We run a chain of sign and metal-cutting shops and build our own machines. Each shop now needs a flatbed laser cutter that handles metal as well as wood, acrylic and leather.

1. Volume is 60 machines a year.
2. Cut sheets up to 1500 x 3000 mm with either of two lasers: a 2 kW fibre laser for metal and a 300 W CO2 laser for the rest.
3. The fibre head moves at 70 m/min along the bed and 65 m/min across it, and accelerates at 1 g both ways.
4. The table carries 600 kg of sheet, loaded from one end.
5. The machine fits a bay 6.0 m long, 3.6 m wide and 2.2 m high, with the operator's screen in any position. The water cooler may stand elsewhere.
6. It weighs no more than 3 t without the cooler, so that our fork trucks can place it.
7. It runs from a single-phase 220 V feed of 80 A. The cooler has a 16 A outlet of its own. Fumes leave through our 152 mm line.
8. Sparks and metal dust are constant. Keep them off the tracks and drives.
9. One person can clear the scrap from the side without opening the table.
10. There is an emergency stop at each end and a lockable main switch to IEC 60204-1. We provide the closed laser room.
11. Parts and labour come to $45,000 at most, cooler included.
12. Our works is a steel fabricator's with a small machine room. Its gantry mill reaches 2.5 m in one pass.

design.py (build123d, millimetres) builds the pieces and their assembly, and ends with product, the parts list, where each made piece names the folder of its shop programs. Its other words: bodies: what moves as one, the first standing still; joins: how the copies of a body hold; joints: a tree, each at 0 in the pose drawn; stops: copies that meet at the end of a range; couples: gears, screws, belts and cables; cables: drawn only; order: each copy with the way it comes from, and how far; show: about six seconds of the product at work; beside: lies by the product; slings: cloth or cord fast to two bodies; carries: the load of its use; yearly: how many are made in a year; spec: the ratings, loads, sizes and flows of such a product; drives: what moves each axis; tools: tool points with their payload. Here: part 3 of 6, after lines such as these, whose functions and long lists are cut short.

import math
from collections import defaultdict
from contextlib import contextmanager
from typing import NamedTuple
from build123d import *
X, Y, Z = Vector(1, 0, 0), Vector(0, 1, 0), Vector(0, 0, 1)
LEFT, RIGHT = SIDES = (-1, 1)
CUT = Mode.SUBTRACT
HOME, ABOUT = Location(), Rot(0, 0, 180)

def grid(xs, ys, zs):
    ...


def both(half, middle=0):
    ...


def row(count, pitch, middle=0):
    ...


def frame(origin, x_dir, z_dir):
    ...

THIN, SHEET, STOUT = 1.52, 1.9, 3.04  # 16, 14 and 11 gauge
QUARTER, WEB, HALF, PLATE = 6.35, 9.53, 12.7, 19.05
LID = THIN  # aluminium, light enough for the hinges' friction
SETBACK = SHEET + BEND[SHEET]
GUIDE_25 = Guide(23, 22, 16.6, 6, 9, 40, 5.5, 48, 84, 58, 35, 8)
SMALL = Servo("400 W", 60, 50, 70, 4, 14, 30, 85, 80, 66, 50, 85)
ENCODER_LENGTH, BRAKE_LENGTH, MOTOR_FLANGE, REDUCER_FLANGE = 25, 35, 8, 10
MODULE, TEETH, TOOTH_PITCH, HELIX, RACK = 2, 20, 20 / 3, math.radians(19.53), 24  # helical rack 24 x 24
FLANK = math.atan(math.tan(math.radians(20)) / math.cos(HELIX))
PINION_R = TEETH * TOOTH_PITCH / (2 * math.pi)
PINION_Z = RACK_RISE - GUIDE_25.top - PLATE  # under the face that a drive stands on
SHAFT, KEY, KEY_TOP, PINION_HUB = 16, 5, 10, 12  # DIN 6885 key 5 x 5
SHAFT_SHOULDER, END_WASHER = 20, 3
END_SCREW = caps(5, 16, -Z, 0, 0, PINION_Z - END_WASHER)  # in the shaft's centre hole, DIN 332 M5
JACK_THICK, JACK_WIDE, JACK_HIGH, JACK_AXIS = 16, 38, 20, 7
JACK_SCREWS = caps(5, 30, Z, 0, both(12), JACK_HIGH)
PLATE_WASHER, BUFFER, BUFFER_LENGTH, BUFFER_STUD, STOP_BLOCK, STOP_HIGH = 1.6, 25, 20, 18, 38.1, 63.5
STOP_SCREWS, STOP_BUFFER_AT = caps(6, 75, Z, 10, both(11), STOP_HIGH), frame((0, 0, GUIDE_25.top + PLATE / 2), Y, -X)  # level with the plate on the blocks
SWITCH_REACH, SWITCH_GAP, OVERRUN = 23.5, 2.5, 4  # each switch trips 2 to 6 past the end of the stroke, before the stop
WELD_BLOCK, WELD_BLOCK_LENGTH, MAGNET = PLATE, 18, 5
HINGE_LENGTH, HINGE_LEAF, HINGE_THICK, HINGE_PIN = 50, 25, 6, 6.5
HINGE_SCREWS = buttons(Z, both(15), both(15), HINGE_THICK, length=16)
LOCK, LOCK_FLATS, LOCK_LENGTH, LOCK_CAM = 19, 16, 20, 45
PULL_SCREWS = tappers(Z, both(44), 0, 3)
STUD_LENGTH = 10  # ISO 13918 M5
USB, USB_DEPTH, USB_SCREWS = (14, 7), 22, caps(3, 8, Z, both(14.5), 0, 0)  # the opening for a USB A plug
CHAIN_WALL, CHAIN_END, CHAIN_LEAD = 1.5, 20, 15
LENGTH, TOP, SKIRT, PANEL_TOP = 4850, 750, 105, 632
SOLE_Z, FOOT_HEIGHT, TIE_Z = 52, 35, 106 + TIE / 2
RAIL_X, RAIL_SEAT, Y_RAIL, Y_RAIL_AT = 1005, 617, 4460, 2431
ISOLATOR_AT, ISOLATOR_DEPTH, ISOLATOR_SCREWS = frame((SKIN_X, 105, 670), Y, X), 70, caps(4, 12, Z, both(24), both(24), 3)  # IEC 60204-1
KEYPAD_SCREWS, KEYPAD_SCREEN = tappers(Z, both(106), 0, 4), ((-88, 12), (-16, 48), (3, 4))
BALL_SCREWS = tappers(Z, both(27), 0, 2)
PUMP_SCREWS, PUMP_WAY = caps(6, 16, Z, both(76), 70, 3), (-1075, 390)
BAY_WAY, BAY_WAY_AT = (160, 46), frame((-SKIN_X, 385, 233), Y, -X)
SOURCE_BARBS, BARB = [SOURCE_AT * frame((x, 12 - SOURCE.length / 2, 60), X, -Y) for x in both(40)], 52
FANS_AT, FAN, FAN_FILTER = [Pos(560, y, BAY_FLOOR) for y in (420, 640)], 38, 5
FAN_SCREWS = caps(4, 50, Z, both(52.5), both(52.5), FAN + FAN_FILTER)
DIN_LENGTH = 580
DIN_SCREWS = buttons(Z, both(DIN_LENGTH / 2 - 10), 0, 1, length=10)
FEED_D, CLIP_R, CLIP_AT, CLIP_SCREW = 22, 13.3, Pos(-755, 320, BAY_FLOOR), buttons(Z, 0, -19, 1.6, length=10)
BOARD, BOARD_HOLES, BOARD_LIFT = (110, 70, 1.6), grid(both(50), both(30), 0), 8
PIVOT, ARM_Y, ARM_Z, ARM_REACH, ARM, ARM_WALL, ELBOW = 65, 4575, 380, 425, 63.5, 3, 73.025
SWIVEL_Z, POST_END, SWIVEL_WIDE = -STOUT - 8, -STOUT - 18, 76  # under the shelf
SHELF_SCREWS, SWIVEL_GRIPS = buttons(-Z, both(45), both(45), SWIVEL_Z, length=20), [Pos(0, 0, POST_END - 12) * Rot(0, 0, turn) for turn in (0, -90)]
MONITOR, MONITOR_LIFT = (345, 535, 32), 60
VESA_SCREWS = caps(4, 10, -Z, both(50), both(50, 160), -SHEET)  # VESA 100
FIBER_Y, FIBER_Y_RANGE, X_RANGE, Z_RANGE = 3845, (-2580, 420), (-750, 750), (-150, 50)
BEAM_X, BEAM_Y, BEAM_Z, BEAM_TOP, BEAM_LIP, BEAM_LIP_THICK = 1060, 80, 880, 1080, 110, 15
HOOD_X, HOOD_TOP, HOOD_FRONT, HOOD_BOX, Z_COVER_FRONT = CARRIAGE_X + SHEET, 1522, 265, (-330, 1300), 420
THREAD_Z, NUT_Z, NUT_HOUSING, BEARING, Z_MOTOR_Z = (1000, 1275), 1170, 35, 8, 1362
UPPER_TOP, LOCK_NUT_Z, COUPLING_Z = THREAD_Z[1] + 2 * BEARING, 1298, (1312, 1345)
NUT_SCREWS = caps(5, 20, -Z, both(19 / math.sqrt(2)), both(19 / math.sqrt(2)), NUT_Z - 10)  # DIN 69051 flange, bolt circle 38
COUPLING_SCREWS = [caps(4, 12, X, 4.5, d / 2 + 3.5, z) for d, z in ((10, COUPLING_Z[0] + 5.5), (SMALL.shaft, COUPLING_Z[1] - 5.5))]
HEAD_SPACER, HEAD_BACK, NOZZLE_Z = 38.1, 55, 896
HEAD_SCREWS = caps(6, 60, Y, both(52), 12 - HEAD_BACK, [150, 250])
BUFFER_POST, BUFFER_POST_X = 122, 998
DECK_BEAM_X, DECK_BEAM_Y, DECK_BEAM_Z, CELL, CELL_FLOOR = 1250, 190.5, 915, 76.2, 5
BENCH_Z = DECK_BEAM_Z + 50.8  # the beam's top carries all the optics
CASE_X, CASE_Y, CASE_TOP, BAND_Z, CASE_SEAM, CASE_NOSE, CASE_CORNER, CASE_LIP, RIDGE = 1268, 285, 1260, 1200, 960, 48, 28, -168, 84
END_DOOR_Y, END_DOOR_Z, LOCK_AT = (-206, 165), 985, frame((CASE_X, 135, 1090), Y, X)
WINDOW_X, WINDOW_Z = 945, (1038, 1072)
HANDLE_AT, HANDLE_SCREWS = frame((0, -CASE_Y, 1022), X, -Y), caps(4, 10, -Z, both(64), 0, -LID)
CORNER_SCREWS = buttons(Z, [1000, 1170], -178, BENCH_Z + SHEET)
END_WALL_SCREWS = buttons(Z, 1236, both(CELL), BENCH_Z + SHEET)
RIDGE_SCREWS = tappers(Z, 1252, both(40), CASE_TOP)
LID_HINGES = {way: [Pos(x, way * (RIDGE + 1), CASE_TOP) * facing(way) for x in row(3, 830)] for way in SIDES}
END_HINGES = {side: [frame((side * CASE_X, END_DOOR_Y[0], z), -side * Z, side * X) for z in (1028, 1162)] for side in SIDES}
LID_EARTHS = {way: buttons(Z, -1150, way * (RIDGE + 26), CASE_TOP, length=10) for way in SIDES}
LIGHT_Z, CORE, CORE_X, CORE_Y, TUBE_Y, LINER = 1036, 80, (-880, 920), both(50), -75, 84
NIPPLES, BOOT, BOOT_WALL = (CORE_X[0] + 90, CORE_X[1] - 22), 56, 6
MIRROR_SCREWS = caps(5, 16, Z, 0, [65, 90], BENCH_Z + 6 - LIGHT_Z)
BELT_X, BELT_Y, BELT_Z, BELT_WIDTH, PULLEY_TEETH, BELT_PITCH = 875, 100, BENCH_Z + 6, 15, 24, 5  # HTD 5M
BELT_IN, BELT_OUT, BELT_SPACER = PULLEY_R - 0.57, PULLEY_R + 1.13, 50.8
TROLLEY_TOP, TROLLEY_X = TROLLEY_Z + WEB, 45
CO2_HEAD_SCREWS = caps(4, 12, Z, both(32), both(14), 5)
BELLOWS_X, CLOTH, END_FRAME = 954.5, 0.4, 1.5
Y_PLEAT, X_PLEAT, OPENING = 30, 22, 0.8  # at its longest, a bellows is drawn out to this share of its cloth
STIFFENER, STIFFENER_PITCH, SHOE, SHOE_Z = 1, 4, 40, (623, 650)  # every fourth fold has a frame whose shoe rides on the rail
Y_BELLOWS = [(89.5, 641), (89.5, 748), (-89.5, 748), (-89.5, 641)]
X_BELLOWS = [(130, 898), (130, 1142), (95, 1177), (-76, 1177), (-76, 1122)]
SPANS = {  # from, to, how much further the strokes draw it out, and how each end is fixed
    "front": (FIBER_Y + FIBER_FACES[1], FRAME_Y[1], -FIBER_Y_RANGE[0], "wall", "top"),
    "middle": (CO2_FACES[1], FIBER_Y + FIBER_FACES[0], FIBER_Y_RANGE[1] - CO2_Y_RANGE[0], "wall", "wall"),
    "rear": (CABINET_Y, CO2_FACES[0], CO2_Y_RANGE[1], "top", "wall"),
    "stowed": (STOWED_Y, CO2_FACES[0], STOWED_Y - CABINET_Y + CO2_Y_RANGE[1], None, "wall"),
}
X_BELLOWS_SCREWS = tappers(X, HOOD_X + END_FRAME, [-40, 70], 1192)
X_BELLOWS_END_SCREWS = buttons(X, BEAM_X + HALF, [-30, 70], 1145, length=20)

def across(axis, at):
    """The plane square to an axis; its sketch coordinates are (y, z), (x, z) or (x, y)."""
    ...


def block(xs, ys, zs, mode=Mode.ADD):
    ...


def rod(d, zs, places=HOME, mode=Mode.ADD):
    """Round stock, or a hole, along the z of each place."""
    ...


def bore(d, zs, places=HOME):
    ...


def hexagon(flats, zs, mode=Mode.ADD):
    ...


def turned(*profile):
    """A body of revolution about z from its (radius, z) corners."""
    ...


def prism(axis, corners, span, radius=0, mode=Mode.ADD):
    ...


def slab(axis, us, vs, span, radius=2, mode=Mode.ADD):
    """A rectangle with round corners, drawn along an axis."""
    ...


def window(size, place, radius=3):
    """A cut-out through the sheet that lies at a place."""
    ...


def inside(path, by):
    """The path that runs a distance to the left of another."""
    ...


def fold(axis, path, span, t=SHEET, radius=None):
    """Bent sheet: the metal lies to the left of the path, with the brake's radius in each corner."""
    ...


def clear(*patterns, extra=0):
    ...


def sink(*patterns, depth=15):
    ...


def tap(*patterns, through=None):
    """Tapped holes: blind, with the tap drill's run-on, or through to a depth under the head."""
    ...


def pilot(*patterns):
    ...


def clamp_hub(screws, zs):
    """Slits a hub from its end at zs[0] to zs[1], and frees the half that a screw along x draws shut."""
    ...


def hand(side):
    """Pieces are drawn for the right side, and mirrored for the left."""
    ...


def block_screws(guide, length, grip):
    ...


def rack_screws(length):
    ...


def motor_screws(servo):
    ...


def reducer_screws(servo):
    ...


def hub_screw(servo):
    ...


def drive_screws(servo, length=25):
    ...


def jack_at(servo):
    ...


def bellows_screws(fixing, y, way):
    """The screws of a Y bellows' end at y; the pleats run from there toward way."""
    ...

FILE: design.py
def make_case_rear_panel():
    with BuildPart() as panel:
        fold(X, [(-CASE_Y, BAND_Z + 1), (-CASE_Y, BENCH_Z), (-DECK_BEAM_Y - 1.5, BENCH_Z)], both(CASE_SEAM - 1), LID)  # its flange is the case's floor
        slab(Y, both(WINDOW_X), WINDOW_Z, both(4, -CASE_Y), 2, CUT)
        clear(HANDLE_SCREWS.moved(HANDLE_AT))
    return panel.part


def make_case_window():
    with BuildPart() as pane:
        slab(Y, both(WINDOW_X + 12), (WINDOW_Z[0] - 10, WINDOW_Z[1] + 10), (LID - CASE_Y, LID + 3 - CASE_Y))
    return pane.part


def make_case_corner(side):
    with BuildPart() as corner:
        block((CASE_SEAM + 1, CASE_X - SHEET), (SETBACK + 2 - CASE_Y, CASE_LIP), (BENCH_Z, BENCH_Z + SHEET))
        fillet(corner.edges().filter_by(Axis.Z).group_by(Axis.Y)[0].sort_by(Axis.X)[-1], CASE_CORNER)
        fold(Z, [(CASE_SEAM + 1, -CASE_Y), (CASE_X, -CASE_Y), (CASE_X, END_DOOR_Y[0] - 1)], (BENCH_Z + SETBACK, BAND_Z), radius=CASE_CORNER)
        fold(X, [(-CASE_Y, BAND_Z), (-CASE_Y, BENCH_Z), (CASE_LIP, BENCH_Z)], (CASE_SEAM + 1, CASE_X - CASE_CORNER - 12))
        clear(CORNER_SCREWS)
        clear(*(HINGE_SCREWS.moved(at) for at in END_HINGES[RIGHT]))
        hand(side)
    return corner.part


def make_case_end_wall(side):
    half, top, faces = CASE_Y - SHEET - 0.5, CASE_TOP - SHEET, (CASE_X - SHEET, CASE_X)
    with BuildPart() as wall:
        block(faces, (END_DOOR_Y[0], half), (BENCH_Z + SETBACK, top - SETBACK))
        fillet(wall.edges().filter_by(Axis.X).group_by(Axis.Z)[-1].sort_by(Axis.Y)[-1], CASE_NOSE - 3)
        block(faces, (-CASE_Y, END_DOOR_Y[1]), (END_DOOR_Z, BAND_Z + 1), CUT)
        block(faces, (-CASE_Y, END_DOOR_Y[0] + 1), (BENCH_Z, END_DOOR_Z), CUT)
        fold(Y, [(CASE_X - 44, BENCH_Z), (CASE_X, BENCH_Z), (CASE_X, END_DOOR_Z)], (CASE_LIP + 4, half - 8))
        fold(Y, [(CASE_X, BAND_Z + 10), (CASE_X, top), (CASE_X - 25, top)], (CASE_CORNER + 12 - CASE_Y, half - CASE_NOSE - 4))
        fold(Z, [(CASE_SEAM + 1, -CASE_Y), (CASE_X, -CASE_Y), (CASE_X, END_DOOR_Y[0])], (BAND_Z + 1, top - SETBACK), radius=CASE_CORNER)
        block((CASE_SEAM + 1, CASE_X - CASE_CORNER - 12), (-CASE_Y, SHEET - CASE_Y), (BAND_Z + 1, top))
        clear(END_WALL_SCREWS)
        pilot(RIDGE_SCREWS)
        hand(side)
    return wall.part


def make_case_end_door():
    with BuildPart() as door:
        slab(X, (END_DOOR_Y[0] + 1, END_DOOR_Y[1] - 2), (END_DOOR_Z + 2, BAND_Z - 1), (CASE_X - SHEET, CASE_X))
        clear(*(HINGE_SCREWS.moved(at) for at in END_HINGES[RIGHT]))
        with BuildSketch(Plane(LOCK_AT)):
            Circle(LOCK / 2 + 0.15)
            Rectangle(2 * LOCK, LOCK_FLATS + 0.3, mode=Mode.INTERSECT)
        extrude(amount=-SHEET, mode=CUT)
    return door.part


def make_case_ridge():
    with BuildPart() as ridge:
        fold(X, [(RIDGE, BAND_Z), (RIDGE, CASE_TOP), (-RIDGE, CASE_TOP), (-RIDGE, BAND_Z)], both(CASE_X - 28))
        slab(Z, both(CASE_X), both(RIDGE - SETBACK), (CASE_TOP - SHEET, CASE_TOP))
        slab(Y, both(45, -BELT_X), (BAND_Z - 10, BAND_Z + 30), both(4, RIDGE), 6, CUT)  # over the belt's motor
        clear(*(RIDGE_SCREWS.on(side) for side in SIDES))
        clear(*(HINGE_SCREWS.moved(at) for way in SIDES for at in LID_HINGES[way]))
    return ridge.part

def make_case_rear_lid():
    faces = (CASE_TOP - LID, CASE_TOP)
    with BuildPart() as lid:
        block(both(CASE_X), (-CASE_Y, -RIDGE - 2), faces)
        fillet(lid.edges().filter_by(Axis.Z).group_by(Axis.Y)[0], CASE_CORNER)
        block(both(CASE_SEAM + 2), both(SETBACK, -CASE_Y), faces, CUT)
        fold(X, [(-RIDGE - 2, CASE_TOP), (-CASE_Y, CASE_TOP), (-CASE_Y, BAND_Z + 1)], both(CASE_SEAM - 1), LID)
        clear(*(HINGE_SCREWS.moved(at) for at in LID_HINGES[-1]), LID_EARTHS[-1])
    return lid.part


def make_case_front_lid():
    with BuildPart() as lid:
        fold(X, [(CASE_Y, BENCH_Z + SETBACK), (CASE_Y, CASE_TOP), (RIDGE + 2, CASE_TOP)], both(CASE_X), LID, CASE_NOSE)
        clear(*(HINGE_SCREWS.moved(at) for at in LID_HINGES[1]), LID_EARTHS[1])
    return lid.part


# ---------------------------------------------------------------- bought: standard parts
def make_screw(head, d, length):
    across_head = {"Cap": {3: 5.5, 4: 7, 5: 8.5, 6: 10, 8: 13, 10: 16, 16: 24}, "Button": {5: 9.5}, "Tapping": {4.2: 8}}[head][d]
    high, crown, point = {"Cap": (d, 0.08 * d, 0.5), "Button": (2.75, 2.3, 0.5), "Tapping": (3.4, 1.4, 1.7)}[head]
    r, rim = d / 2, across_head / 2
    with BuildPart() as screw:
        turned((0, -length), (r - point, -length), (r, point - length), (r, 0), (rim, 0), (rim, high - crown), (rim - crown, high), (0, high))
        hexagon({3: 2.5, 4: 3, 5: 4, 6: 5, 8: 6, 10: 8, 16: 14}[d] if head == "Cap" else 3, (0.45 * high, high), CUT)
    return screw.part


def make_set_screw(d, length):
    with BuildPart() as screw:
        turned((0, -length), (d / 2 - 0.8, -length), (d / 2, 0.8 - length), (d / 2, 0), (0, 0))
        hexagon(d / 2, (-0.45 * d, 0), CUT)
    return screw.part


def make_dowel(d, length):
    with BuildPart() as pin:
        rod(d, (0, length))
        chamfer(pin.edges().filter_by(GeomType.CIRCLE), d / 10)
    return pin.part


def make_nut(d, flats, high):
    with BuildPart() as nut:
        hexagon(flats, (0, high))
        bore(d, (0, high))
    return nut.part


def make_ring(inner, outer, wide):
    """A washer, a spacer, or one ring of a bearing."""
    with BuildPart() as ring:
        rod(outer, (0, wide))
        bore(inner, (0, wide))
    return ring.part


def make_disc(d, zs):
    """A lens, a mirror or a dial."""
    with BuildPart() as disc:
        rod(d, zs)
    return disc.part


def make_levelling_foot():
    with BuildPart() as foot:
        turned((0, 0), (50, 0), (50, 10), (16, 26), (8, 26), (8, FOOT_HEIGHT + 80), (0, FOOT_HEIGHT + 80))
        hexagon(24, (26, FOOT_HEIGHT))
    return foot.part


def make_buffer():
    with BuildPart() as buffer:
        rod(BUFFER, (0, BUFFER_LENGTH))
        rod(6, (-BUFFER_STUD, 0))
    return buffer.part


def make_nylon_nut():
    with BuildPart() as nut:
        hexagon(8, (0, 4.7))
        rod(7.5, (0, 6.2))
        bore(5, (0, 6.2))
    return nut.part


def make_earth_nut():
    with BuildPart() as nut:
        hexagon(8, (0, 5))
        rod(11.8, (0, 1))
        bore(5, (0, 5))
    return nut.part


def make_earth_stud():
    with BuildPart() as stud:
        turned((0, 0), (3.25, 0), (3.25, 1), (2.5, 1), (2.5, STUD_LENGTH), (0, STUD_LENGTH))
    return stud.part


def make_pot_magnet():
    with BuildPart() as magnet:
        rod(16, (0, MAGNET))
        rod(4, (-8, 0))
    return magnet.part


def make_grommet(hole, inner, outer, panel):
    with BuildPart() as grommet:
        rod(hole, (-panel, 0))
        rod(outer, both(1), grid(0, 0, [1, -panel - 1]))
        bore(inner, (-panel - 2, 2))
    return grommet.part


def make_edge_trim():
    half, high = BAY_WAY[0] / 2, BAY_WAY[1] / 2
    with BuildPart() as trim:
        for zs, lip in (((0, 1), 3.5), ((-SHEET, 0), 0), ((-SHEET - 1, -SHEET), 3.5)):
            slab(Z, both(half + lip), both(high + lip), zs, 6 + lip)
        window((2 * half - 2, 2 * high - 2), HOME, 5)
    return trim.part


def make_cable_clip():
    axis = frame((0, 0, CLIP_R), Y, X)
    with BuildPart() as clip:
        rod(2 * CLIP_R - 0.4, both(6), axis)
        block(both(6), (CLIP_SCREW.spots[0][1] - 6, 3), (0, CLIP_SCREW.spots[0][2]))
        bore(FEED_D, both(6), axis)
        clear(CLIP_SCREW)
    return clip.part


def make_swivel_socket():
    with BuildPart() as socket:
        slab(Z, both(SWIVEL_WIDE / 2), both(SWIVEL_WIDE / 2), (POST_END - 30, SWIVEL_Z), 12)
        slab(Z, both(ARM / 2 + 0.2), both(ARM / 2 + 0.2), (POST_END - 30, POST_END), 2 * ARM_WALL, CUT)
        bore(52.1, (POST_END, 0))
        bore(5, (0, SWIVEL_WIDE), [at * frame((0, 0, 0), Y, X) for at in SWIVEL_GRIPS])
    return socket.part


def make_swivel_flange():
    with BuildPart() as flange:
        slab(Z, both(58), both(58), (SWIVEL_Z, -STOUT), 10)
        rod(52, (POST_END - 1, SWIVEL_Z))
        rod(56.5, (POST_END - 3, POST_END - 0.1))
        bore(40, (POST_END - 3, 0))
        clear(SHELF_SCREWS)
    return flange.part


def make_proximity_switch():
    with BuildPart() as switch:
        rod(12, (-SWITCH_REACH, 25))
        hexagon(17, (0, 4))
    return switch.part


def make_hinge_leaf(moving):
    way, knuckles = (1, [both(11.8)]) if moving else (-1, [(12, HINGE_LENGTH / 2), (-HINGE_LENGTH / 2, -12)])
    pin = frame((0, 0, HINGE_PIN), Y, X)
    with BuildPart() as leaf:
        slab(Z, both(HINGE_LENGTH / 2), (way * 7, way * HINGE_LEAF), (0, HINGE_THICK), 1)
        for span in knuckles:
            rod(2 * HINGE_PIN - 0.4, span, pin)
            block(span, (0, way * 9), (0.5, HINGE_THICK))
        rod(6.2 if moving else 6, both(12), pin, CUT if moving else Mode.ADD)
        clear(HINGE_SCREWS)
    return leaf.part


def make_flush_pull():
    with BuildPart() as pull:
        slab(Z, both(53), both(16), (0, 3), 4)
        slab(Z, both(35), both(10), (-12, 0))
        slab(Z, (-33, 14), both(8), (-10, 3), 2, CUT)
        rod(14, (3, 4), Pos(25, 0))
        block(both(1, 25), both(4), (-8, 4), CUT)  # keyway
        clear(PULL_SCREWS)
    return pull.part


def make_latch_bolt(grip=SHEET):
    with BuildPart() as bolt:
        block(both(20), (-8, 62), (-17, -12))
        block(both(20), (52, 62), (-12, -grip))
    return bolt.part


def make_lid_handle():
    (left, *_), (right, *_) = HANDLE_SCREWS.spots
    with BuildPart() as handle:
        with BuildLine():
            FilletPolyline((left, 0, 0), (left, 0, 32), (right, 0, 32), (right, 0, 0), radius=14)
        with BuildSketch(), Locations((left, 0)):
            Circle(5)
        sweep()
        tap(HANDLE_SCREWS)
    return handle.part


def make_lock_barrel():
    with BuildPart() as barrel:
        rod(LOCK, (-LOCK_LENGTH, 0))
        block(both(LOCK), both(LOCK_FLATS / 2), (-LOCK_LENGTH, 0), Mode.INTERSECT)
        turned((0, 0), (11.5, 0), (11.5, 1.5), (10.5, 2.5), (0, 2.5))
        bore(13.1, both(LOCK_LENGTH))
    return barrel.part


def make_lock_cam():
    root = -LOCK_LENGTH - 0.2
    with BuildPart() as cam:
        rod(13, (root, 2.5))
        slab(Z, (-8, LOCK_CAM), both(8), (root - 2, root), 3)
        block(both(1.2), both(4), (-14, 2.5), CUT)  # keyway
    return cam.part


def make_bulkhead_fitting(d):
    r = d / 2
    with BuildPart() as fitting:
        turned((r - 4, -16), (r, -16), (r, 22), (r - 2, 22), (r - 2, 26), (r - 4, 26))
        hexagon(d + 5, (0, 8))
        bore(d - 8, (0, 8))
    return fitting.part


def make_room_socket():
    with BuildPart() as socket:  # its pins are left off
        turned((0, -16), (8, -16), (8, 0), (6, 0), (6, 12), (0, 12))
        hexagon(21, (0, 3))
    return socket.part


def make_conduit_gland():
    with BuildPart() as gland:
        turned((20, -14), (25, -14), (25, 0), (33, 0), (33, 22), (30, 26), (30, 48), (26, 48), (26, 10), (20, 10))
    return gland.part


def make_button_body():
    with BuildPart() as body:
        turned((0, -13), (11, -13), (11, 0), (14.5, 0), (14.5, 11), (0, 11))
        block(both(7), both(7), (-42, -13))
    return body.part


def make_stop_mushroom():
    with BuildPart() as head:
        turned((0, 11), (10, 11), (10, 20), (20, 20), (20, 32), (15, 38), (0, 39))
    return head.part


def make_ball_cup():
    with BuildPart() as cup:
        turned((0, 0), (34, 0), (34, 2), (21, 2), (21, 14), (13, 25), (0, 25))
        with Locations((0, 0, 20)):
            Sphere(12.8, mode=CUT)
        clear(BALL_SCREWS)
    return cup.part


def make_loading_ball():
    with BuildPart() as ball, Locations((0, 0, 19.9)):
        Sphere(12.7)
    return ball.part


# ---------------------------------------------------------------- bought: guides and drives
def rail_section(guide, play=0):
    w, n, h = guide.width / 2 + play, guide.waist / 2 + play, guide.height
    right = [(w, -play), (w, 0.45 * h), (n, 0.58 * h), (n, 0.68 * h), (w, 0.8 * h), (w, h + play)]
    return right + [(-y, z) for y, z in right[::-1]]


def make_rail(guide, length, screws):
    with BuildPart() as rail:
        prism(X, rail_section(guide), both(length / 2))
        sink(screws)
    return rail.part


def make_guide_block(guide):
    with BuildPart() as runner:
        slab(X, both(guide.block_width / 2), (guide.gap, guide.top), both(guide.steel_length / 2), 1)
        block(both(guide.block_length / 2), both(guide.block_width / 2 - 1), (guide.gap, guide.top - 2))
        prism(X, rail_section(guide, 0.05), both(guide.block_length / 2), mode=CUT)
        bore(guide.screw, (-guide.thread_depth, 0), block_screws(guide, 0, 0).places)
    return runner.part


def make_rack(length):
    """The teeth face +x; at z = 0 a gap lies on y = 0, and the pitch line on x = 0."""
    count, slope = int(length / 2 / TOOTH_PITCH) + 3, math.tan(FLANK)
    gap = [(MODULE, -TOOTH_PITCH / 4 - MODULE * slope), (-1.25 * MODULE, -TOOTH_PITCH / 4 + 1.25 * MODULE * slope)]
    gap += [(x, -y) for x, y in gap[::-1]]
    teeth = [(x, y + k * TOOTH_PITCH) for k in range(-count, count + 1) for x, y in gap]
    profile = Face(Wire.make_polygon(teeth + [(-RACK, teeth[-1][1]), (-RACK, teeth[0][1])]))
    slant = Vector(0, -math.tan(HELIX), 1)
    with BuildPart() as rack:
        block((MODULE - RACK, RACK), both(length / 2), (0, RACK))
        sink(rack_screws(length))
        extrude(Pos(-slant) * profile, 2 * RACK, dir=slant, clean=False, mode=Mode.INTERSECT)
    return rack.part


def make_pinion():
    base = PINION_R * math.cos(FLANK)

    def half_tooth(r):
        involute = [math.tan(a) - a for a in (FLANK, math.acos(min(base / r, 1)))]
        return (TOOTH_PITCH / 4 - 0.06) / PINION_R + involute[0] - involute[1]

    radii = [PINION_R - 1.25 * MODULE, base, PINION_R - 0.5, PINION_R + 0.7, PINION_R + MODULE]
    tooth = [(r, -half_tooth(r)) for r in radii] + [(r, half_tooth(r)) for r in radii[::-1]]
    corners = [(r * math.cos(a + k * math.tau / TEETH), r * math.sin(a + k * math.tau / TEETH)) for k in range(TEETH) for r, a in tooth]
    with BuildPart() as pinion:
        add(Solid.extrude_linear_with_rotation(Face(Wire.make_polygon(corners)), (0, 0, 0), (0, 0, RACK), math.degrees(RACK * math.tan(HELIX) / PINION_R)))
        keyed_hub()
    return pinion.part


def keyed_hub():
    rod(34, (RACK, RACK + PINION_HUB))
    bore(SHAFT, (0, RACK + PINION_HUB))
    block((0, KEY_TOP + 0.3), both(KEY / 2), (0, RACK + PINION_HUB), CUT)
    bore(5, (0, 20), frame((0, 0, RACK + PINION_HUB / 2), Y, X))


def make_pulley():
    low = BELT_Z - 1 - (BENCH_Z + BELT_SPACER + PINION_Z)
    with BuildPart() as pulley:
        rod(2 * BELT_IN, (low, low + BELT_WIDTH + 2))
        with PolarLocations(BELT_IN - 0.6, PULLEY_TEETH):
            bore(3.1, (low, low + BELT_WIDTH + 2))
        rod(42, (low - 1.5, low))
        rod(42, (low + BELT_WIDTH + 2, RACK))
        keyed_hub()
    return pulley.part


def make_idler():
    low, high = BELT_Z - 1 - BENCH_Z, BELT_Z + BELT_WIDTH + 1 - BENCH_Z
    with BuildPart() as idler:
        turned((6.05, low - 1.5), (21, low - 1.5), (21, low), (BELT_IN, low), (BELT_IN, high), (21, high), (21, high + 1.5), (6.05, high + 1.5))
    return idler.part


def make_idler_stud():
    with BuildPart() as stud:
        turned((0, -10), (4, -10), (4, 0), (9, 0), (9, 3.4), (6, 3.4), (6, 23.6), (0, 23.6))
        hexagon(17, (23.6, 30))
    return stud.part


def make_belt():
    with BuildPart() as belt:  # the teeth are left off
        with BuildSketch(Plane.XY.offset(BELT_Z)), Locations((0, BELT_Y)):
            SlotCenterToCenter(2 * BELT_X, 2 * BELT_OUT)
            SlotCenterToCenter(2 * BELT_X, 2 * BELT_IN, mode=CUT)
        extrude(amount=BELT_WIDTH)
    return belt.part


def motor_body(servo, zs):
    half, notch = servo.square / 2, servo.circle / math.sqrt(8) - 5.5
    slab(Z, both(half), both(notch), zs)
    slab(Z, both(notch), both(half), zs)


def make_stator(servo):
    with BuildPart() as stator:
        slab(Z, both(servo.square / 2), both(servo.square / 2), (0, MOTOR_FLANGE), 6)
        motor_body(servo, (MOTOR_FLANGE, servo.length))
        rod(servo.pilot - 0.04, (-3, 0))
        block(both(11), (-servo.square / 2 - 14, 0), (servo.length - 28, servo.length - 6))  # power socket
        bore(servo.shaft + 0.2, (-3, 12))
        bore(servo.square / 2 + 1, (12, servo.length - 8))
        clear(motor_screws(servo))
    return stator.part


def make_rotor(servo):
    with BuildPart() as rotor:
        rod(servo.shaft, (-servo.shaft_length, 13))
        chamfer(rotor.edges().sort_by(Axis.Z)[0], 0.5)
        rod(servo.square / 2, (12.1, servo.length - 8.1))
    return rotor.part


def make_encoder(servo):
    with BuildPart() as encoder:
        motor_body(servo, (0, ENCODER_LENGTH))
        block(both(8), (-servo.square / 2 - 10, 0), (5, 19))  # signal socket
    return encoder.part


def make_brake():
    with BuildPart() as brake:
        motor_body(SMALL, (0, BRAKE_LENGTH))
    return brake.part


def make_reducer_case(servo):
    top = HALF + servo.reducer_length
    with BuildPart() as case:
        rod(servo.spigot - 0.04, (HALF - 6, HALF))
        chamfer(case.edges().sort_by(Axis.Z)[0], 0.5)
        slab(Z, both(servo.flange / 2), both(servo.flange / 2), (HALF, HALF + REDUCER_FLANGE), 6)
        rod(servo.square - 2, (HALF, top))
        slab(Z, both(servo.square / 2), both(servo.square / 2), (top - 30, top), 8)
        bore(SHAFT_SHOULDER + 0.2, (0, top))
        bore(servo.square - 18, (HALF + 10, top))
        bore(servo.pilot, (top - 4, top))
        bore(10, (0, servo.square), hub_screw(servo).places)
        tap(motor_screws(servo).moved(Pos(0, 0, top)))
        clear(reducer_screws(servo))
    return case.part


def make_reducer_output(servo):
    seat = PINION_Z + RACK + PINION_HUB
    with BuildPart() as carrier:
        rod(SHAFT, (PINION_Z + 0.5, seat))  # short of the pinion's face, so that the end washer presses it against the shoulder
        chamfer(carrier.edges().sort_by(Axis.Z)[0], 0.5)
        rod(SHAFT_SHOULDER, (seat, HALF + 11))
        rod(servo.square - 18.4, (HALF + 10.1, HALF + servo.reducer_length - 42))
        block((0, KEY_TOP), both(KEY / 2), (PINION_Z + 2, seat - 2))
        tap(END_SCREW)
    return carrier.part


def make_reducer_input(servo):
    top = HALF + servo.reducer_length
    with BuildPart() as hub:
        rod(servo.shaft + 22, (top - 41.9, top - 7))
        bore(servo.shaft, (top - servo.shaft_length - 1, top))
        clamp_hub(hub_screw(servo), (top, top - 23))
    return hub.part


def make_ball_screw():
    low, high = THREAD_Z
    with BuildPart() as screw:
        turned((0, low - 11), (4.5, low - 11), (5.005, low - 10), (5.005, low), (7.4, low), (8, low + 1), (8, high), (6, high), (6, high + 36), (5, high + 36), (5, high + 51), (0, high + 51))
    return screw.part


def make_ball_nut():
    with BuildPart() as nut:
        rod(48, (NUT_Z - 10, NUT_Z))
        block(both(24), both(20), (NUT_Z - 10, NUT_Z), Mode.INTERSECT)
        rod(28, (NUT_Z, NUT_Z + 47))
        bore(16.4, (NUT_Z - 10, NUT_Z + 47))
        clear(NUT_SCREWS)
    return nut.part


def make_coupling():
    low, high = COUPLING_Z
    with BuildPart() as coupling:
        turned((5, low), (16, low), (16, low + 14), (12, low + 15), (12, high - 15), (16, high - 14), (16, high), (7, high), (7, low + 17), (5, low + 17))
        for screws, zs in zip(COUPLING_SCREWS, ((low, low + 11.5), (high, high - 11.5))):
            clamp_hub(screws, zs)
    return coupling.part


# ---------------------------------------------------------------- bought: bellows and chains
def pleats(axis, path, span, stroke, depth):
    """Folded cloth between two end frames, enough for its span and a stroke. Gives the places of its outer folds."""
    count = math.ceil((span[1] - span[0] + stroke) / (2 * depth * OPENING))
    first, last = span[0] + END_FRAME, span[1] - END_FRAME
    run = (last - first) / (2 * count)
    wall = CLOTH * math.hypot(run, depth) / run
    folds = [inside(path, by) + inside(path, by + wall)[::-1] for by in (depth - wall, 0)]
    wires = [across(axis, first + k * run) * Wire.make_polygon(folds[k % 2]) for k in range(2 * count + 1)]
    add(Solid.make_loft(wires, ruled=True), clean=False)
    for faces in ((span[0], first), (last, span[1])):
        prism(axis, path + inside(path, depth + 1)[::-1], faces)
    return [first + k * run for k in range(1, 2 * count, 2)]


def make_stiffener():
    rail = RAIL_X - BELLOWS_X
    with BuildPart() as stiffener:
        prism(Y, inside(Y_BELLOWS, CLOTH) + inside(Y_BELLOWS, Y_PLEAT + 1)[::-1], both(STIFFENER / 2))
        block(both(SHOE / 2, rail), both(STIFFENER / 2), SHOE_Z)
        block(both(GUIDE_25.width / 2 + 0.2, rail), both(STIFFENER), (RAIL_SEAT, RAIL_SEAT + GUIDE_25.height + 0.1), CUT)
    return stiffener.part


def make_y_bellows(which, side=RIGHT):
    """Shut, its cloth and frames are 75 long at most; the buffers leave it 140."""
    (start, end, stroke, *fixings), stiffener = SPANS[which], make_stiffener()
    with BuildPart() as bellows:
        for fixing, y, way in zip(fixings, (start, end), (1, -1)):
            if fixing:
                block(both(40), (y, y + way * END_FRAME), (TOP - 5, TOP + (24 if fixing == "wall" else END_FRAME)))
                if fixing == "top":
                    block(both(40), (y, y - way * 28), (TOP, TOP + END_FRAME))
                clear(bellows_screws(fixing, y, way).moved(Pos(-BELLOWS_X, 0)))
        folds = pleats(Y, Y_BELLOWS, (start, end), stroke, Y_PLEAT)
        add([Pos(0, y) * stiffener for y in folds[2::STIFFENER_PITCH] if y < Y_RAIL_AT + Y_RAIL / 2], clean=False)
        hand(side)
    return bellows.part


def make_x_bellows(side):
    with BuildPart() as bellows:
        block((HOOD_X, HOOD_X + END_FRAME), (-55, 85), (1170, 1202))
        block((BEAM_X - END_FRAME, BEAM_X), (-45, 85), (1135, 1170))
        clear(X_BELLOWS_SCREWS)
        rod(10, (-HALF - 8, -HALF), X_BELLOWS_END_SCREWS.places)
        tap(X_BELLOWS_END_SCREWS, through=22)
        pleats(X, X_BELLOWS, (HOOD_X, BEAM_X), X_RANGE[1], X_PLEAT)
        hand(side)
    return bellows.part


def make_drag_chain(chain):
    bend = math.pi * chain.radius
    count = round((chain.fixed + bend + chain.moving) / chain.link)
    pitch = (chain.fixed + bend + chain.moving) / count

    def link(run):
        """A place on the centre line; its -y points out of the loop."""
        swing = min(max(run - chain.fixed, 0), bend)
        return Rot(0, 0, math.degrees(swing / chain.radius)) * Pos(run - chain.fixed - swing, -chain.radius)

    half, skin = chain.height / 2, chain.height / 2 - CHAIN_WALL / 2
    with BuildSketch() as band:
        Circle(chain.outer)
        Circle(chain.radius - half, mode=CUT)
        Rectangle(chain.outer, 2 * chain.outer, align=(Align.MAX, Align.CENTER), mode=CUT)
        for length, z in ((chain.fixed, -chain.radius), (chain.moving, chain.radius)):
            with Locations((-length / 2, z)):
                Rectangle(length, chain.height)
        with Locations([link(k * pitch) for k in range(1, count)]):
            Circle(half / 4, mode=CUT)  # pivots
            with Locations((0, half), (0, -half)):
                Rectangle(half / 2, half / 2, 45, mode=CUT)
    with BuildSketch() as bars:
        with Locations([link((k + 0.5) * pitch) for k in range(1, count - 2)]), Locations((0, skin - 1), (0, 1 - skin)):
            Rectangle(pitch / 2, CHAIN_WALL)
        with Locations(link(CHAIN_END), link(count * pitch - CHAIN_END)), Locations((0, -skin)):
            Rectangle(16, CHAIN_WALL)
    with BuildPart() as drag_chain:
        extrude(across(X, CHAIN_WALL - chain.width / 2) * bars.sketch, chain.width - 2 * CHAIN_WALL, dir=X, clean=False)
        clear(chain.fixed_screws, chain.moving_screws)
        extrude([across(X, x) * band.face() for x in (-chain.width / 2, chain.width / 2 - CHAIN_WALL)], CHAIN_WALL, dir=X, clean=False)
    return drag_chain.part


# ---------------------------------------------------------------- bought: lasers and optics
def make_fiber_head():
    with BuildPart() as head:
        turned((0, 30), (16, 30), (28, 70), (28, 90), (0, 90))  # height sensor
        slab(Z, both(36), both(40), (90, 135), 10)
        slab(Z, both(42), both(43), (135, 285), 12)
        block(both(62), (-HEAD_BACK, 12 - HEAD_BACK), (130, 270))
        rod(56, (285, 320))  # collimator
        bore(12, (30, 320))
        bore(30, (75, 310))
        bore(44.2, (160, 215))
        block(both(22), (-22, 40), (105, 117), CUT)
        clear(HEAD_SCREWS)
    return head.part


def make_window_drawer():
    with BuildPart() as drawer:
        block(both(21.9), (-21.9, 40), (105, 116.9))
        block(both(26), (40, 46), (102, 120))
        bore(28, (105, 117))
    return drawer.part


def make_fiber_nozzle():
    with BuildPart() as nozzle:
        turned((0.75, 0), (2.5, 0), (14, 10), (14, 15), (5, 15))
    return nozzle.part


def make_fiber_plug():
    with BuildPart() as plug:  # QBH bayonet
        turned((4, 320), (20, 320), (20, 340), (12, 344), (12, 362), (4, 362))
    return plug.part


def make_tube_glass():
    """Gas reservoir, water jacket and discharge bore, one inside the other."""
    first, last = CORE_X
    nipples = [frame((0, 0, z), X, Y) for z in NIPPLES]
    with BuildPart() as glass:
        with BuildSketch(Plane.XZ):
            Polygon((5, first + 20), (16, first + 20), (16, first + 110), (CORE / 2, first + 150), (CORE / 2, last - 80), (16, last - 40), (16, last), (5, last), align=None)
            Polygon((18, first + 116), (CORE / 2 - 2, first + 151), (CORE / 2 - 2, last - 81), (18, last - 46), align=None, mode=CUT)
            Polygon((7, first + 80), (14, first + 80), (14, last - 10), (7, last - 10), align=None, mode=CUT)
        revolve(axis=Axis.Z)
        rod(10, (15, CORE / 2), nipples)
        bore(6, (12, CORE / 2), nipples)
    return glass.part


def make_anode_boot():
    """Silicone over the 40 kV cap, the end of its lead, and 50 of the tube's neck."""
    first, outer, cap = CORE_X[0], BOOT / 2, BOOT / 2 - BOOT_WALL
    with BuildPart() as boot:
        turned((0, first - BOOT_WALL), (outer, first - BOOT_WALL), (outer, first + 26), (20, first + 70), (16, first + 70), (16, first + 20), (cap, first + 20), (cap, first), (0, first))
    return boot.part


def make_beam_combiner():
    with BuildPart() as combiner:
        slab(X, both(85), both(35), (CORE_X[1], CORE_X[1] + 90), 6)
        bore(14, (CORE_X[1] + 20, CORE_X[1] + 90), frame((0, 0, 0), Y, X))
    return combiner.part


def make_mirror_mount():
    """The mirror's face lies on the origin and looks along +y."""
    floor = BENCH_Z - LIGHT_Z
    with BuildPart() as mount:
        slab(Z, both(15), (-22, 100), (floor, floor + 6), 4)
        block(both(15), (-22, -14), (floor, 0))
        for faces in ((-22, -14), (-10, -3)):
            slab(Y, both(25), both(25), faces, 4)
        rod(5, (-14, -10), frame((-17, 0, -17), X, Y))
        adjusting_screws([frame((x, -22, z), X, -Y) for x, z in [(-17, 17), (17, 17), (17, -17)]])
        clear(MIRROR_SCREWS)
    return mount.part


def adjusting_screws(places):
    rod(5, (0, 5), places)
    rod(12, (5, 11), places)


def make_co2_head():
    light = LIGHT_Z - TROLLEY_TOP
    with BuildPart() as head:
        slab(Z, both(40), both(22), (0, 5), 4)
        prism(Y, [(-24, 5), (20, 5), (20, light + 32), (-24, light - 12)], both(20))
        rod(30, (-150, 0))
        bore(24.1, (-150, -10))
        bore(18, (-10, light))
        bore(18, (0, 21), frame((0, 0, light), Y, X))
        bore(25.2, (-3, 8), head_mirror_at())
        bore(5, (0, 16), frame((0, 0, -138), X, Y))
        adjusting_screws([head_mirror_at() * Rot(180, 0, 0) * Pos(x, y, 8) for x, y in [(-12, 14), (12, 14), (12, -14)]])
        clear(CO2_HEAD_SCREWS)
    return head.part


def head_mirror_at():
    return frame((0, 0, LIGHT_Z - TROLLEY_TOP), Y, X - Z)


def make_lens_tube():
    with BuildPart() as tube:
        turned((1, -228), (3, -228), (13, -205), (13, -180), (12, -180), (12, -60), (9, -60), (9, -168), (10.05, -168), (10.05, -171), (9, -171), (9, -205))
        rod(10, (11, 30), frame((0, 0, -193), Y, -X))  # air inlet
        bore(4, (0, 30), frame((0, 0, -193), Y, -X))
    return tube.part


def make_thumb_screw():
    with BuildPart() as screw:
        turned((0, 12), (2.5, 12), (2.5, 20), (8, 20), (8, 27), (0, 27))
    return screw.part


# ---------------------------------------------------------------- bought: electrics
def make_unit(unit):
    width, length, height = unit
    with BuildPart() as case:
        slab(Z, both(width / 2), both(length / 2), (0, height), 3)
        slab(Z, both(15), both(length / 2 + 17), (0, 2), 3)
        with GridLocations(1, length / 14, 1, 6):  # vents
            block(both(width / 3), both(length / 60), (height - 2, height), CUT)
        with GridLocations(1, 0.75 * length, 1, 2):  # plugs
            block(both(min(width / 3, 45)), both(7), (height, height + 12))
        clear(unit.screws)
    return case.part


def make_fan():
    with BuildPart() as fan:
        slab(Z, both(60), both(60), (0, FAN), 6)
        bore(114, (0, FAN))
        rod(50, (2, FAN - 2))
        with PolarLocations(41, 7), Locations(Pos(0, 0, FAN / 2) * Rot(40, 0, 0)):
            Box(34, 26, 1.5)
        clear(FAN_SCREWS)
    return fan.part


def make_fan_filter():
    faces = (FAN, FAN + FAN_FILTER)
    with BuildPart() as guard:  # the mat under its bars is left off
        slab(Z, both(60), both(60), faces, 6)
        with GridLocations(1, 8, 1, 12):
            block(both(47), both(3), faces, CUT)
        clear(FAN_SCREWS)
    return guard.part


def make_isolator_body():
    with BuildPart() as body:
        slab(Z, both(32), both(32), (-SHEET - ISOLATOR_DEPTH, -SHEET), 3)
        tap(ISOLATOR_SCREWS)
    return body.part


def make_isolator_plate():
    with BuildPart() as plate:
        slab(Z, both(32), both(32), (0, 3), 3)
        rod(56, (3, 16))
        bore(8.2, (0, 16))
        clear(ISOLATOR_SCREWS)
    return plate.part


def make_isolator_handle():
    with BuildPart() as handle:
        rod(8, (-SHEET, 16))
        rod(48, (16, 20))
        slab(Z, both(6), both(28), (20, 40), 4)
        bore(8, both(8), frame((0, 17, 30), Y, X))  # for a padlock
    return handle.part


def make_switch_key():
    with BuildPart() as key:
        rod(20, (11, 16))
        slab(X, both(10), (14, 38), both(1.5), 5)
    return key.part


def make_usb_socket():
    with BuildPart() as usb:
        slab(Z, both(19), both(5.5), (-SHEET - USB_DEPTH, -SHEET), 4)
        block(both(6.3), both(2.6), (-SHEET - 9, 0), CUT)
        tap(USB_SCREWS)
    return usb.part


def make_din_rail():
    right = [(13.5, 0), (13.5, 6.5), (17.5, 6.5)]  # IEC 60715, 35 x 7.5
    path = [(-y, z) for y, z in right[::-1]] + right
    with BuildPart() as rail:
        prism(X, path + inside(path, 1)[::-1], both(DIN_LENGTH / 2))
        clear(DIN_SCREWS)
    return rail.part


def make_din_unit(width, height, poles):
    right = [(17.6, 7.5), (17.6, 6.4), (17.1, 6.4), (17.6, 4), (19, 4), (19, 20), (21, 20), (21, 7.5), (42, 7.5), (42, 0.7 * height), (23, 0.7 * height), (23, height)]
    with BuildPart() as unit:
        prism(X, right + [(-y, z) for y, z in right[::-1]], both(width / 2))
        bore(6, (-3, 0), grid(row(poles, width / poles), both(33), 0.7 * height))  # terminals
    return unit.part


def make_interlock_board():
    with BuildPart() as board:
        block(both(BOARD[0] / 2), both(BOARD[1] / 2), (0, BOARD[2]))
        bore(3.2, (0, BOARD[2]), BOARD_HOLES)
    return board.part


def make_keypad():
    with BuildPart() as keypad:
        slab(Z, both(114), both(62), (0, 4), 5)
        slab(Z, both(95), both(50), (-22, 0))
        slab(Z, *KEYPAD_SCREEN, 2, CUT)
        with Locations(grid(row(3, 24, 60), row(4, 25), 4) + grid(row(4, 26, -38), -38, 4)):
            Box(18, 17, 2)
        clear(KEYPAD_SCREWS)
    return keypad.part


def make_screen(xs, ys, zs):
    with BuildPart() as screen:
        slab(Z, xs, ys, zs)
    return screen.part


def make_monitor():
    width, height, depth = MONITOR
    with BuildPart() as monitor:
        slab(Z, both(width / 2), (MONITOR_LIFT, MONITOR_LIFT + height), (0, depth), 12)
        tap(VESA_SCREWS)
    return monitor.part


# ---------------------------------------------------------------- bought: the chiller, on its shipping pallet
CHILLER_AT = Pos(-2198, 88) * Rot(0, 0, 3)
CHILLER_X, CHILLER_Y, CHILLER_Z, PALLET_TOP, PLY = 640, 405, (195, 870), 125, 15
CHILLER_PORTS = [frame((0, y, z), Y, -X) for y, z in [(205, 686), (105, 690), (155, 645), (55, 648), (108, 740), (55, 742), (52, 245)]]
FILL_POCKET = ((262, 385), (625, 752))


def make_chiller_case():
    low, high = CHILLER_Z
    with BuildPart() as case:
        slab(Z, (0, CHILLER_X), (0, CHILLER_Y), CHILLER_Z, 6)
        slab(Z, (-2, CHILLER_X + 2), (-2, CHILLER_Y + 2), (high - 22, high), 8)
        slab(Y, (28, CHILLER_X - 28), (low + 12, high - 30), (-2, 0), 4)  # filter door
        slab(Z, (1.2, CHILLER_X - 1.2), (1.2, CHILLER_Y - 1.2), (low + 2, high - 1.2), 5, CUT)
        with Locations(grid(row(9, 50, 325), 0, row(12, 36.5, 483))):
            Box(36, 8, 27, mode=CUT)
        with Locations(grid(CHILLER_X, row(6, 51, CHILLER_Y / 2), row(8, 38, 600))):  # air outlet
            Box(8, 37, 28, mode=CUT)
        block(both(3), *FILL_POCKET, CUT)
    return case.part


def make_chiller_pocket():
    (y0, y1), (z0, z1) = FILL_POCKET
    with BuildPart() as pocket:
        block((-3, 0), (y0 - 6, y1 + 6), (z0 - 6, z1 + 6))
        block((0, 45), *FILL_POCKET)
        block((-3, 42), (y0 + 4, y1 - 4), (z0 + 4, z1 - 4), CUT)
    return pocket.part


def make_chiller_barb():
    with BuildPart() as barb:
        turned((4, 12), (10, 12), (10, 22), (7, 22), (7, 40), (8, 40), (6, BARB), (4, BARB))
    return barb.part


def make_chiller_castor():
    with BuildPart() as castor:
        rod(60, both(15), frame((0, 0, PALLET_TOP + 30), X, Y))
        prism(Y, [(-8, PALLET_TOP + 22), (8, PALLET_TOP + 22), (30, CHILLER_Z[0]), (-22, CHILLER_Z[0])], both(19))
    return castor.part


def make_chiller_condenser():
    with BuildPart() as condenser:
        block((95, 555), (4, 50), (CHILLER_Z[0] + 2, 715))
        with Locations(grid(row(20, 20, 318), 50, 490)):
            Box(8, 30, 420, mode=CUT)
        rod(320, (50, 110), frame((318, 0, 530), X, Y))  # fan shroud
        bore(310, (52, 110), frame((318, 0, 530), X, Y))
    return condenser.part


def make_chiller_compressor():
    with BuildPart() as compressor:
        turned((0, 0), (80, 0), (80, 8), (60, 12), (60, 220), (40, 250), (0, 255))
    return compressor.part


def make_chiller_tank():
    with BuildPart() as tank:
        slab(Z, (45, 290), (170, 395), (520, 800), 25)
        slab(Z, (48, 287), (173, 392), (523, 797), 22, CUT)
        rod(25, (330, 520), Pos(165, 280))
    return tank.part


def make_chiller_pump():
    with BuildPart() as pump:
        block((90, 270), (235, 325), (CHILLER_Z[0] + 2, 230))
        rod(110, (70, 290), frame((0, 280, 272), Y, X))
        rod(40, (272, 330), Pos(165, 280))
    return pump.part


def make_transit_bracket():
    with BuildPart() as bracket:
        fold(X, [(-50, PALLET_TOP), (-2, PALLET_TOP), (-2, CHILLER_Z[0] + 14)], (160, 465))
        for x in (185, 440):  # its bolts
            rod(13, (0, 5), frame((x, -2 - SHEET, CHILLER_Z[0] + 4), X, -Y))
            rod(14, (0, 7), Pos(x, -30, PALLET_TOP + SHEET))
            rod(8, (0, 20), Pos(x, -30, PALLET_TOP + SHEET))
    return bracket.part


def make_pallet():
    under = PALLET_TOP - PLY
    with BuildPart() as pallet:
        for ys in ((-75, 95), (235, 400)):
            block((-85, 725), ys, (under, PALLET_TOP))
        for xs in ((-85, 5), (520, 610)):
            block(xs, (-75, 400), (0, under))
    return pallet.part


def make_oil_pump():
    with BuildPart() as pump:
        slab(Z, both(86), (55, 85), (0, 3), 4)
        slab(Y, both(65), (0, 72), (0, 122), 6)
        clear(PUMP_SCREWS)
    return pump.part


def make_oil_tank():
    with BuildPart() as tank:
        slab(Y, (-62, 0), (3, 70), (-160, 0), 12)
        slab(Y, (-59, -3), (6, 67), (-157, 0), 10, CUT)
    return tank.part


# ---------------------------------------------------------------- assembly, in the fitters' order
PLACES, BODIES, SCREWS, SOCKETS = defaultdict(list), defaultdict(list), {}, {}
JOINS, JOINTS, STOPS, COUPLES, DRIVES, SLINGS, ORDER = [], [], [], [], [], [], []
BENCHES = [ORDER]
BED, GANTRY, CARRIAGE, SLIDE, CO2_GANTRY, TROLLEY = "bed", "fiber gantry", "fiber carriage", "fiber slide", "co2 gantry", "co2 trolley"


def copies(piece, body, places=HOME):
    names = []
    for place in places if isinstance(places, list) else [places]:
        PLACES[piece].append(place)
        names.append(f"{piece}-{len(PLACES[piece])}")
    BODIES[body] += names
    return names


def step(names, way=Z, travel=300):
    """One step of the order; a list of moves in place of a way is a path."""
    how = {"path": [list(move) for move in way]} if isinstance(way, list) else {"from": list(way), "travel": travel}
    BENCHES[-1].append({"put": names, **how})
    return names


def put(piece, body, places=HOME, way=Z, travel=300):
    return step(copies(piece, body, places), way, travel)


def screw(body, screws, places=HOME):
    SCREWS[screws.name] = screws
    for place in places if isinstance(places, list) else [places]:
        moved = screws.moved(place)
        names = put(screws.name, body, moved.places, moved.way, screws.length + 8)
    return names


def join(how, firsts, seconds):
    JOINS.extend([a, b, how] for a in firsts for b in seconds)


def weld(new, *onto):
    join("weld", new, [name for names in onto for name in names])
    return new


def dowel(body, dowels, place, into):
    """Presses pins into the copy that grips them."""
    d, length, places = dowels.moved(place)
    join("press", put(f"Dowel {d}x{length}", body, [at * Pos(0, 0, -length / 2) for at in places], toward(places[0]), length), into)


@contextmanager
def bench(name, way=Z, travel=300):
    """What is put inside is built aside, and then goes in as one."""
    BENCHES.append([])
    yield
    ORDER.append({"group": name, "steps": BENCHES.pop()})
    step([f"@{name}"], way, travel)


def toward(place, way=Z):
    return (place * Pos(way)).position - place.position


def joint(name, kind, on, moves, place, **more):
    """A joint along the z of a place."""
    JOINTS.append({"name": name, "type": kind, "on": on, "moves": moves, "at": list(place.position), "axis": list(toward(place)), **more})


def named(side):
    return "left" if side == LEFT else "right"


def handed(piece, side):
    """A piece that is drawn for the right side, or its mirror image."""
    return f"{piece} left" if side == LEFT else piece


def fit_set_screw(body, place, tip, length, d=5):
    """A set screw that points down the x of a place, and bears at a radius."""
    return put(f"Set screw M{d}x{length}", body, place * frame((tip + length, 0, 0), Y, X), toward(place, X), 45)

def fit_motor(servo, body, rotor_body, place, braked=False, sockets=HOME):
    kind, case = "Braked servo" if braked else f"Servo {servo.name}", place * sockets
    top = servo.length + BRAKE_LENGTH * braked
    stator, rotor = copies(f"{kind} stator", body, case), copies(f"{kind} rotor", rotor_body, place)
    rest = copies(f"{kind} encoder", body, case * Pos(0, 0, top))
    if braked:
        rest += copies(f"{kind} brake", body, case * Pos(0, 0, servo.length))
    step(stator + rotor + rest, travel=60)
    screw(body, motor_screws(servo), place)
    leads = [(14, servo.length - 17), (10, top + 12)] + [(0, top - BRAKE_LENGTH / 2)] * braked
    SOCKETS[rotor_body] = [case * frame((0, -servo.square / 2 - out, z), X, -Y) for out, z in leads]
    return stator + rotor


SOCKETS_ROUND = ("fiber y right", "co2 y left")  # so that both motors of an axis have their sockets on the same side


def fit_drive(name, servo, ratio, body, place, wheel="Pinion", along=0, screw_length=25):
    """Motor, reducer and pinion on their plate; along is how far the pinion stands from its rack's middle."""
    output, rotor, reducer = f"{name} {wheel.lower()}", f"{name} rotor", f"Reducer {ratio} to 1"
    turn = place * Rot(0, 0, math.degrees(along / PINION_R))
    with bench(f"{name} drive", [6 * toward(place, X), 300 * Z]):
        put(f"Drive plate {servo.name}", body, place)
        carrier, hub = copies(f"{reducer} output", output, turn), copies(f"{reducer} input", rotor, place)
        step(copies(f"{reducer} case", body, place) + carrier + hub, travel=80)
        screw(body, reducer_screws(servo), place)
        motor = fit_motor(servo, body, rotor, place * Pos(0, 0, HALF + servo.reducer_length), sockets=ABOUT if name in SOCKETS_ROUND else HOME)
        screw(rotor, hub_screw(servo), place)
        join("clamp", hub, motor[1:])
        gear = put(wheel, output, turn * Pos(0, 0, PINION_Z), -Z, 50)
        if wheel == "Pinion":  # shoulder and washer take the helix's thrust of 570 N
            put("End washer", output, turn * Pos(0, 0, PINION_Z - END_WASHER), -Z, 20)
            screw(output, END_SCREW, turn)
        fit_set_screw(output, turn * Pos(0, 0, PINION_Z + RACK + PINION_HUB / 2), KEY_TOP, 6)
    put("Plate washer", body, [place * Pos(x, y, HALF) for x, y, _ in drive_screws(servo).spots], travel=30)
    screw(body, drive_screws(servo, screw_length), place)
    joint(output, "hinge", body, output, place)
    joint(rotor, "hinge", body, rotor, place * Pos(0, 0, HALF + servo.reducer_length))
    COUPLES.append({"follows": rotor, "drive": output, "ratio": ratio, "between": hub + carrier, "unit": True})
    return motor, gear


def fit_rack_drive(name, axis, servo, ratio, body, place, rack, rack_at, way):
    """A drive that is jacked into mesh with a rack; way is the direction of its axis."""
    motor, pinion = fit_drive(name, servo, ratio, body, place, along=(rack_at.inverse() * place).position.Y)
    put("Jack block", body, place * jack_at(servo), travel=60)
    screw(body, JACK_SCREWS, place * jack_at(servo))
    fit_set_screw(body, place * Pos(0, 0, JACK_AXIS), servo.flange / 2, 30, d=6)
    put("Thin nut M6", body, place * jack_at(servo) * frame((JACK_THICK / 2, 0, JACK_AXIS), Y, X), toward(place, X), 12)
    turning = round(toward(rack_at, Y).dot(way)) * math.degrees(1 / PINION_R)
    COUPLES.insert(0, {"follows": f"{name} pinion", "drive": axis, "ratio": turning, "between": pinion + rack})
    return motor


def fit_end_stops(name, body, places, piece="Stop block", screws=STOP_SCREWS, buffer_at=STOP_BUFFER_AT, turn=HOME):
    for k, at in enumerate(places):
        with bench(f"{name} stop {k + 1}", travel=100):
            put(piece, body, at * turn)
            put("Buffer", body, at * turn * buffer_at, toward(at, -X), 30)
        screw(body, screws, at)


def fit_buffer_post(body, place):
    put("Buffer post", body, place, toward(place), 30)
    put("Buffer", body, place * Pos(0, 0, BUFFER_POST), toward(place), 30)


def fit_nuts(body, screws, place, grip):
    moved = screws.moved(place)
    put("Nylon nut M5", body, [at * frame((0, 0, -grip), X, -Z) for at in moved.places], -moved.way, 15)


def fit_grommet(piece, body, place):
    return put(piece, body, place, toward(place), 10)


def fit_earth_stud(body, place, panel):
    """Welded inside a panel, and capped while that is coated."""
    weld(put("Earth stud", body, place, toward(place), 15), panel)
    put("Earth lug", body, place * Pos(0, 0, 1), toward(place), 15)
    put("Earth nut", body, place * Pos(0, 0, 2), toward(place), 15)


def fit_usb(body, place, way):
    put("USB socket", body, place, way)
    screw(body, USB_SCREWS, place)


def fit_hinges(on, moves, places, swing=100, skin=SHEET, **more):
    for at in places:
        leaves = step(copies("Hinge fixed leaf", on, at) + copies("Hinge moving leaf", moves, at), toward(at), 30)
        for body, way, sheet in ((on, -1, SHEET), (moves, 1, skin)):
            screws = HINGE_SCREWS._replace(spots=[spot for spot in HINGE_SCREWS.spots if spot[1] * way > 0])
            screw(body, screws, at)
            fit_nuts(body, screws, at, HINGE_THICK + sheet)
    joint(moves, "hinge", on, moves, places[0] * frame((0, 0, HINGE_PIN), Y, X), range=[0, swing], holds_by=leaves, **more)


def fit_button(kind, body, place):
    """A panel button, with its nut from behind."""
    step(copies(f"{kind} body", body, place) + copies(f"{kind} head", body, place), toward(place), 60)
    put("Button nut", body, place * Pos(0, 0, -SHEET - 6), -toward(place), 38)


def fit_chain(piece, chain, place, fixed, moving):
    name = copies(piece, fixed, place)
    ORDER.append({"put": name, "in_place": "threaded"})
    screw(fixed, chain.fixed_screws, place)
    screw(moving, chain.moving_screws, place)
    SLINGS.append([*name, fixed, moving])
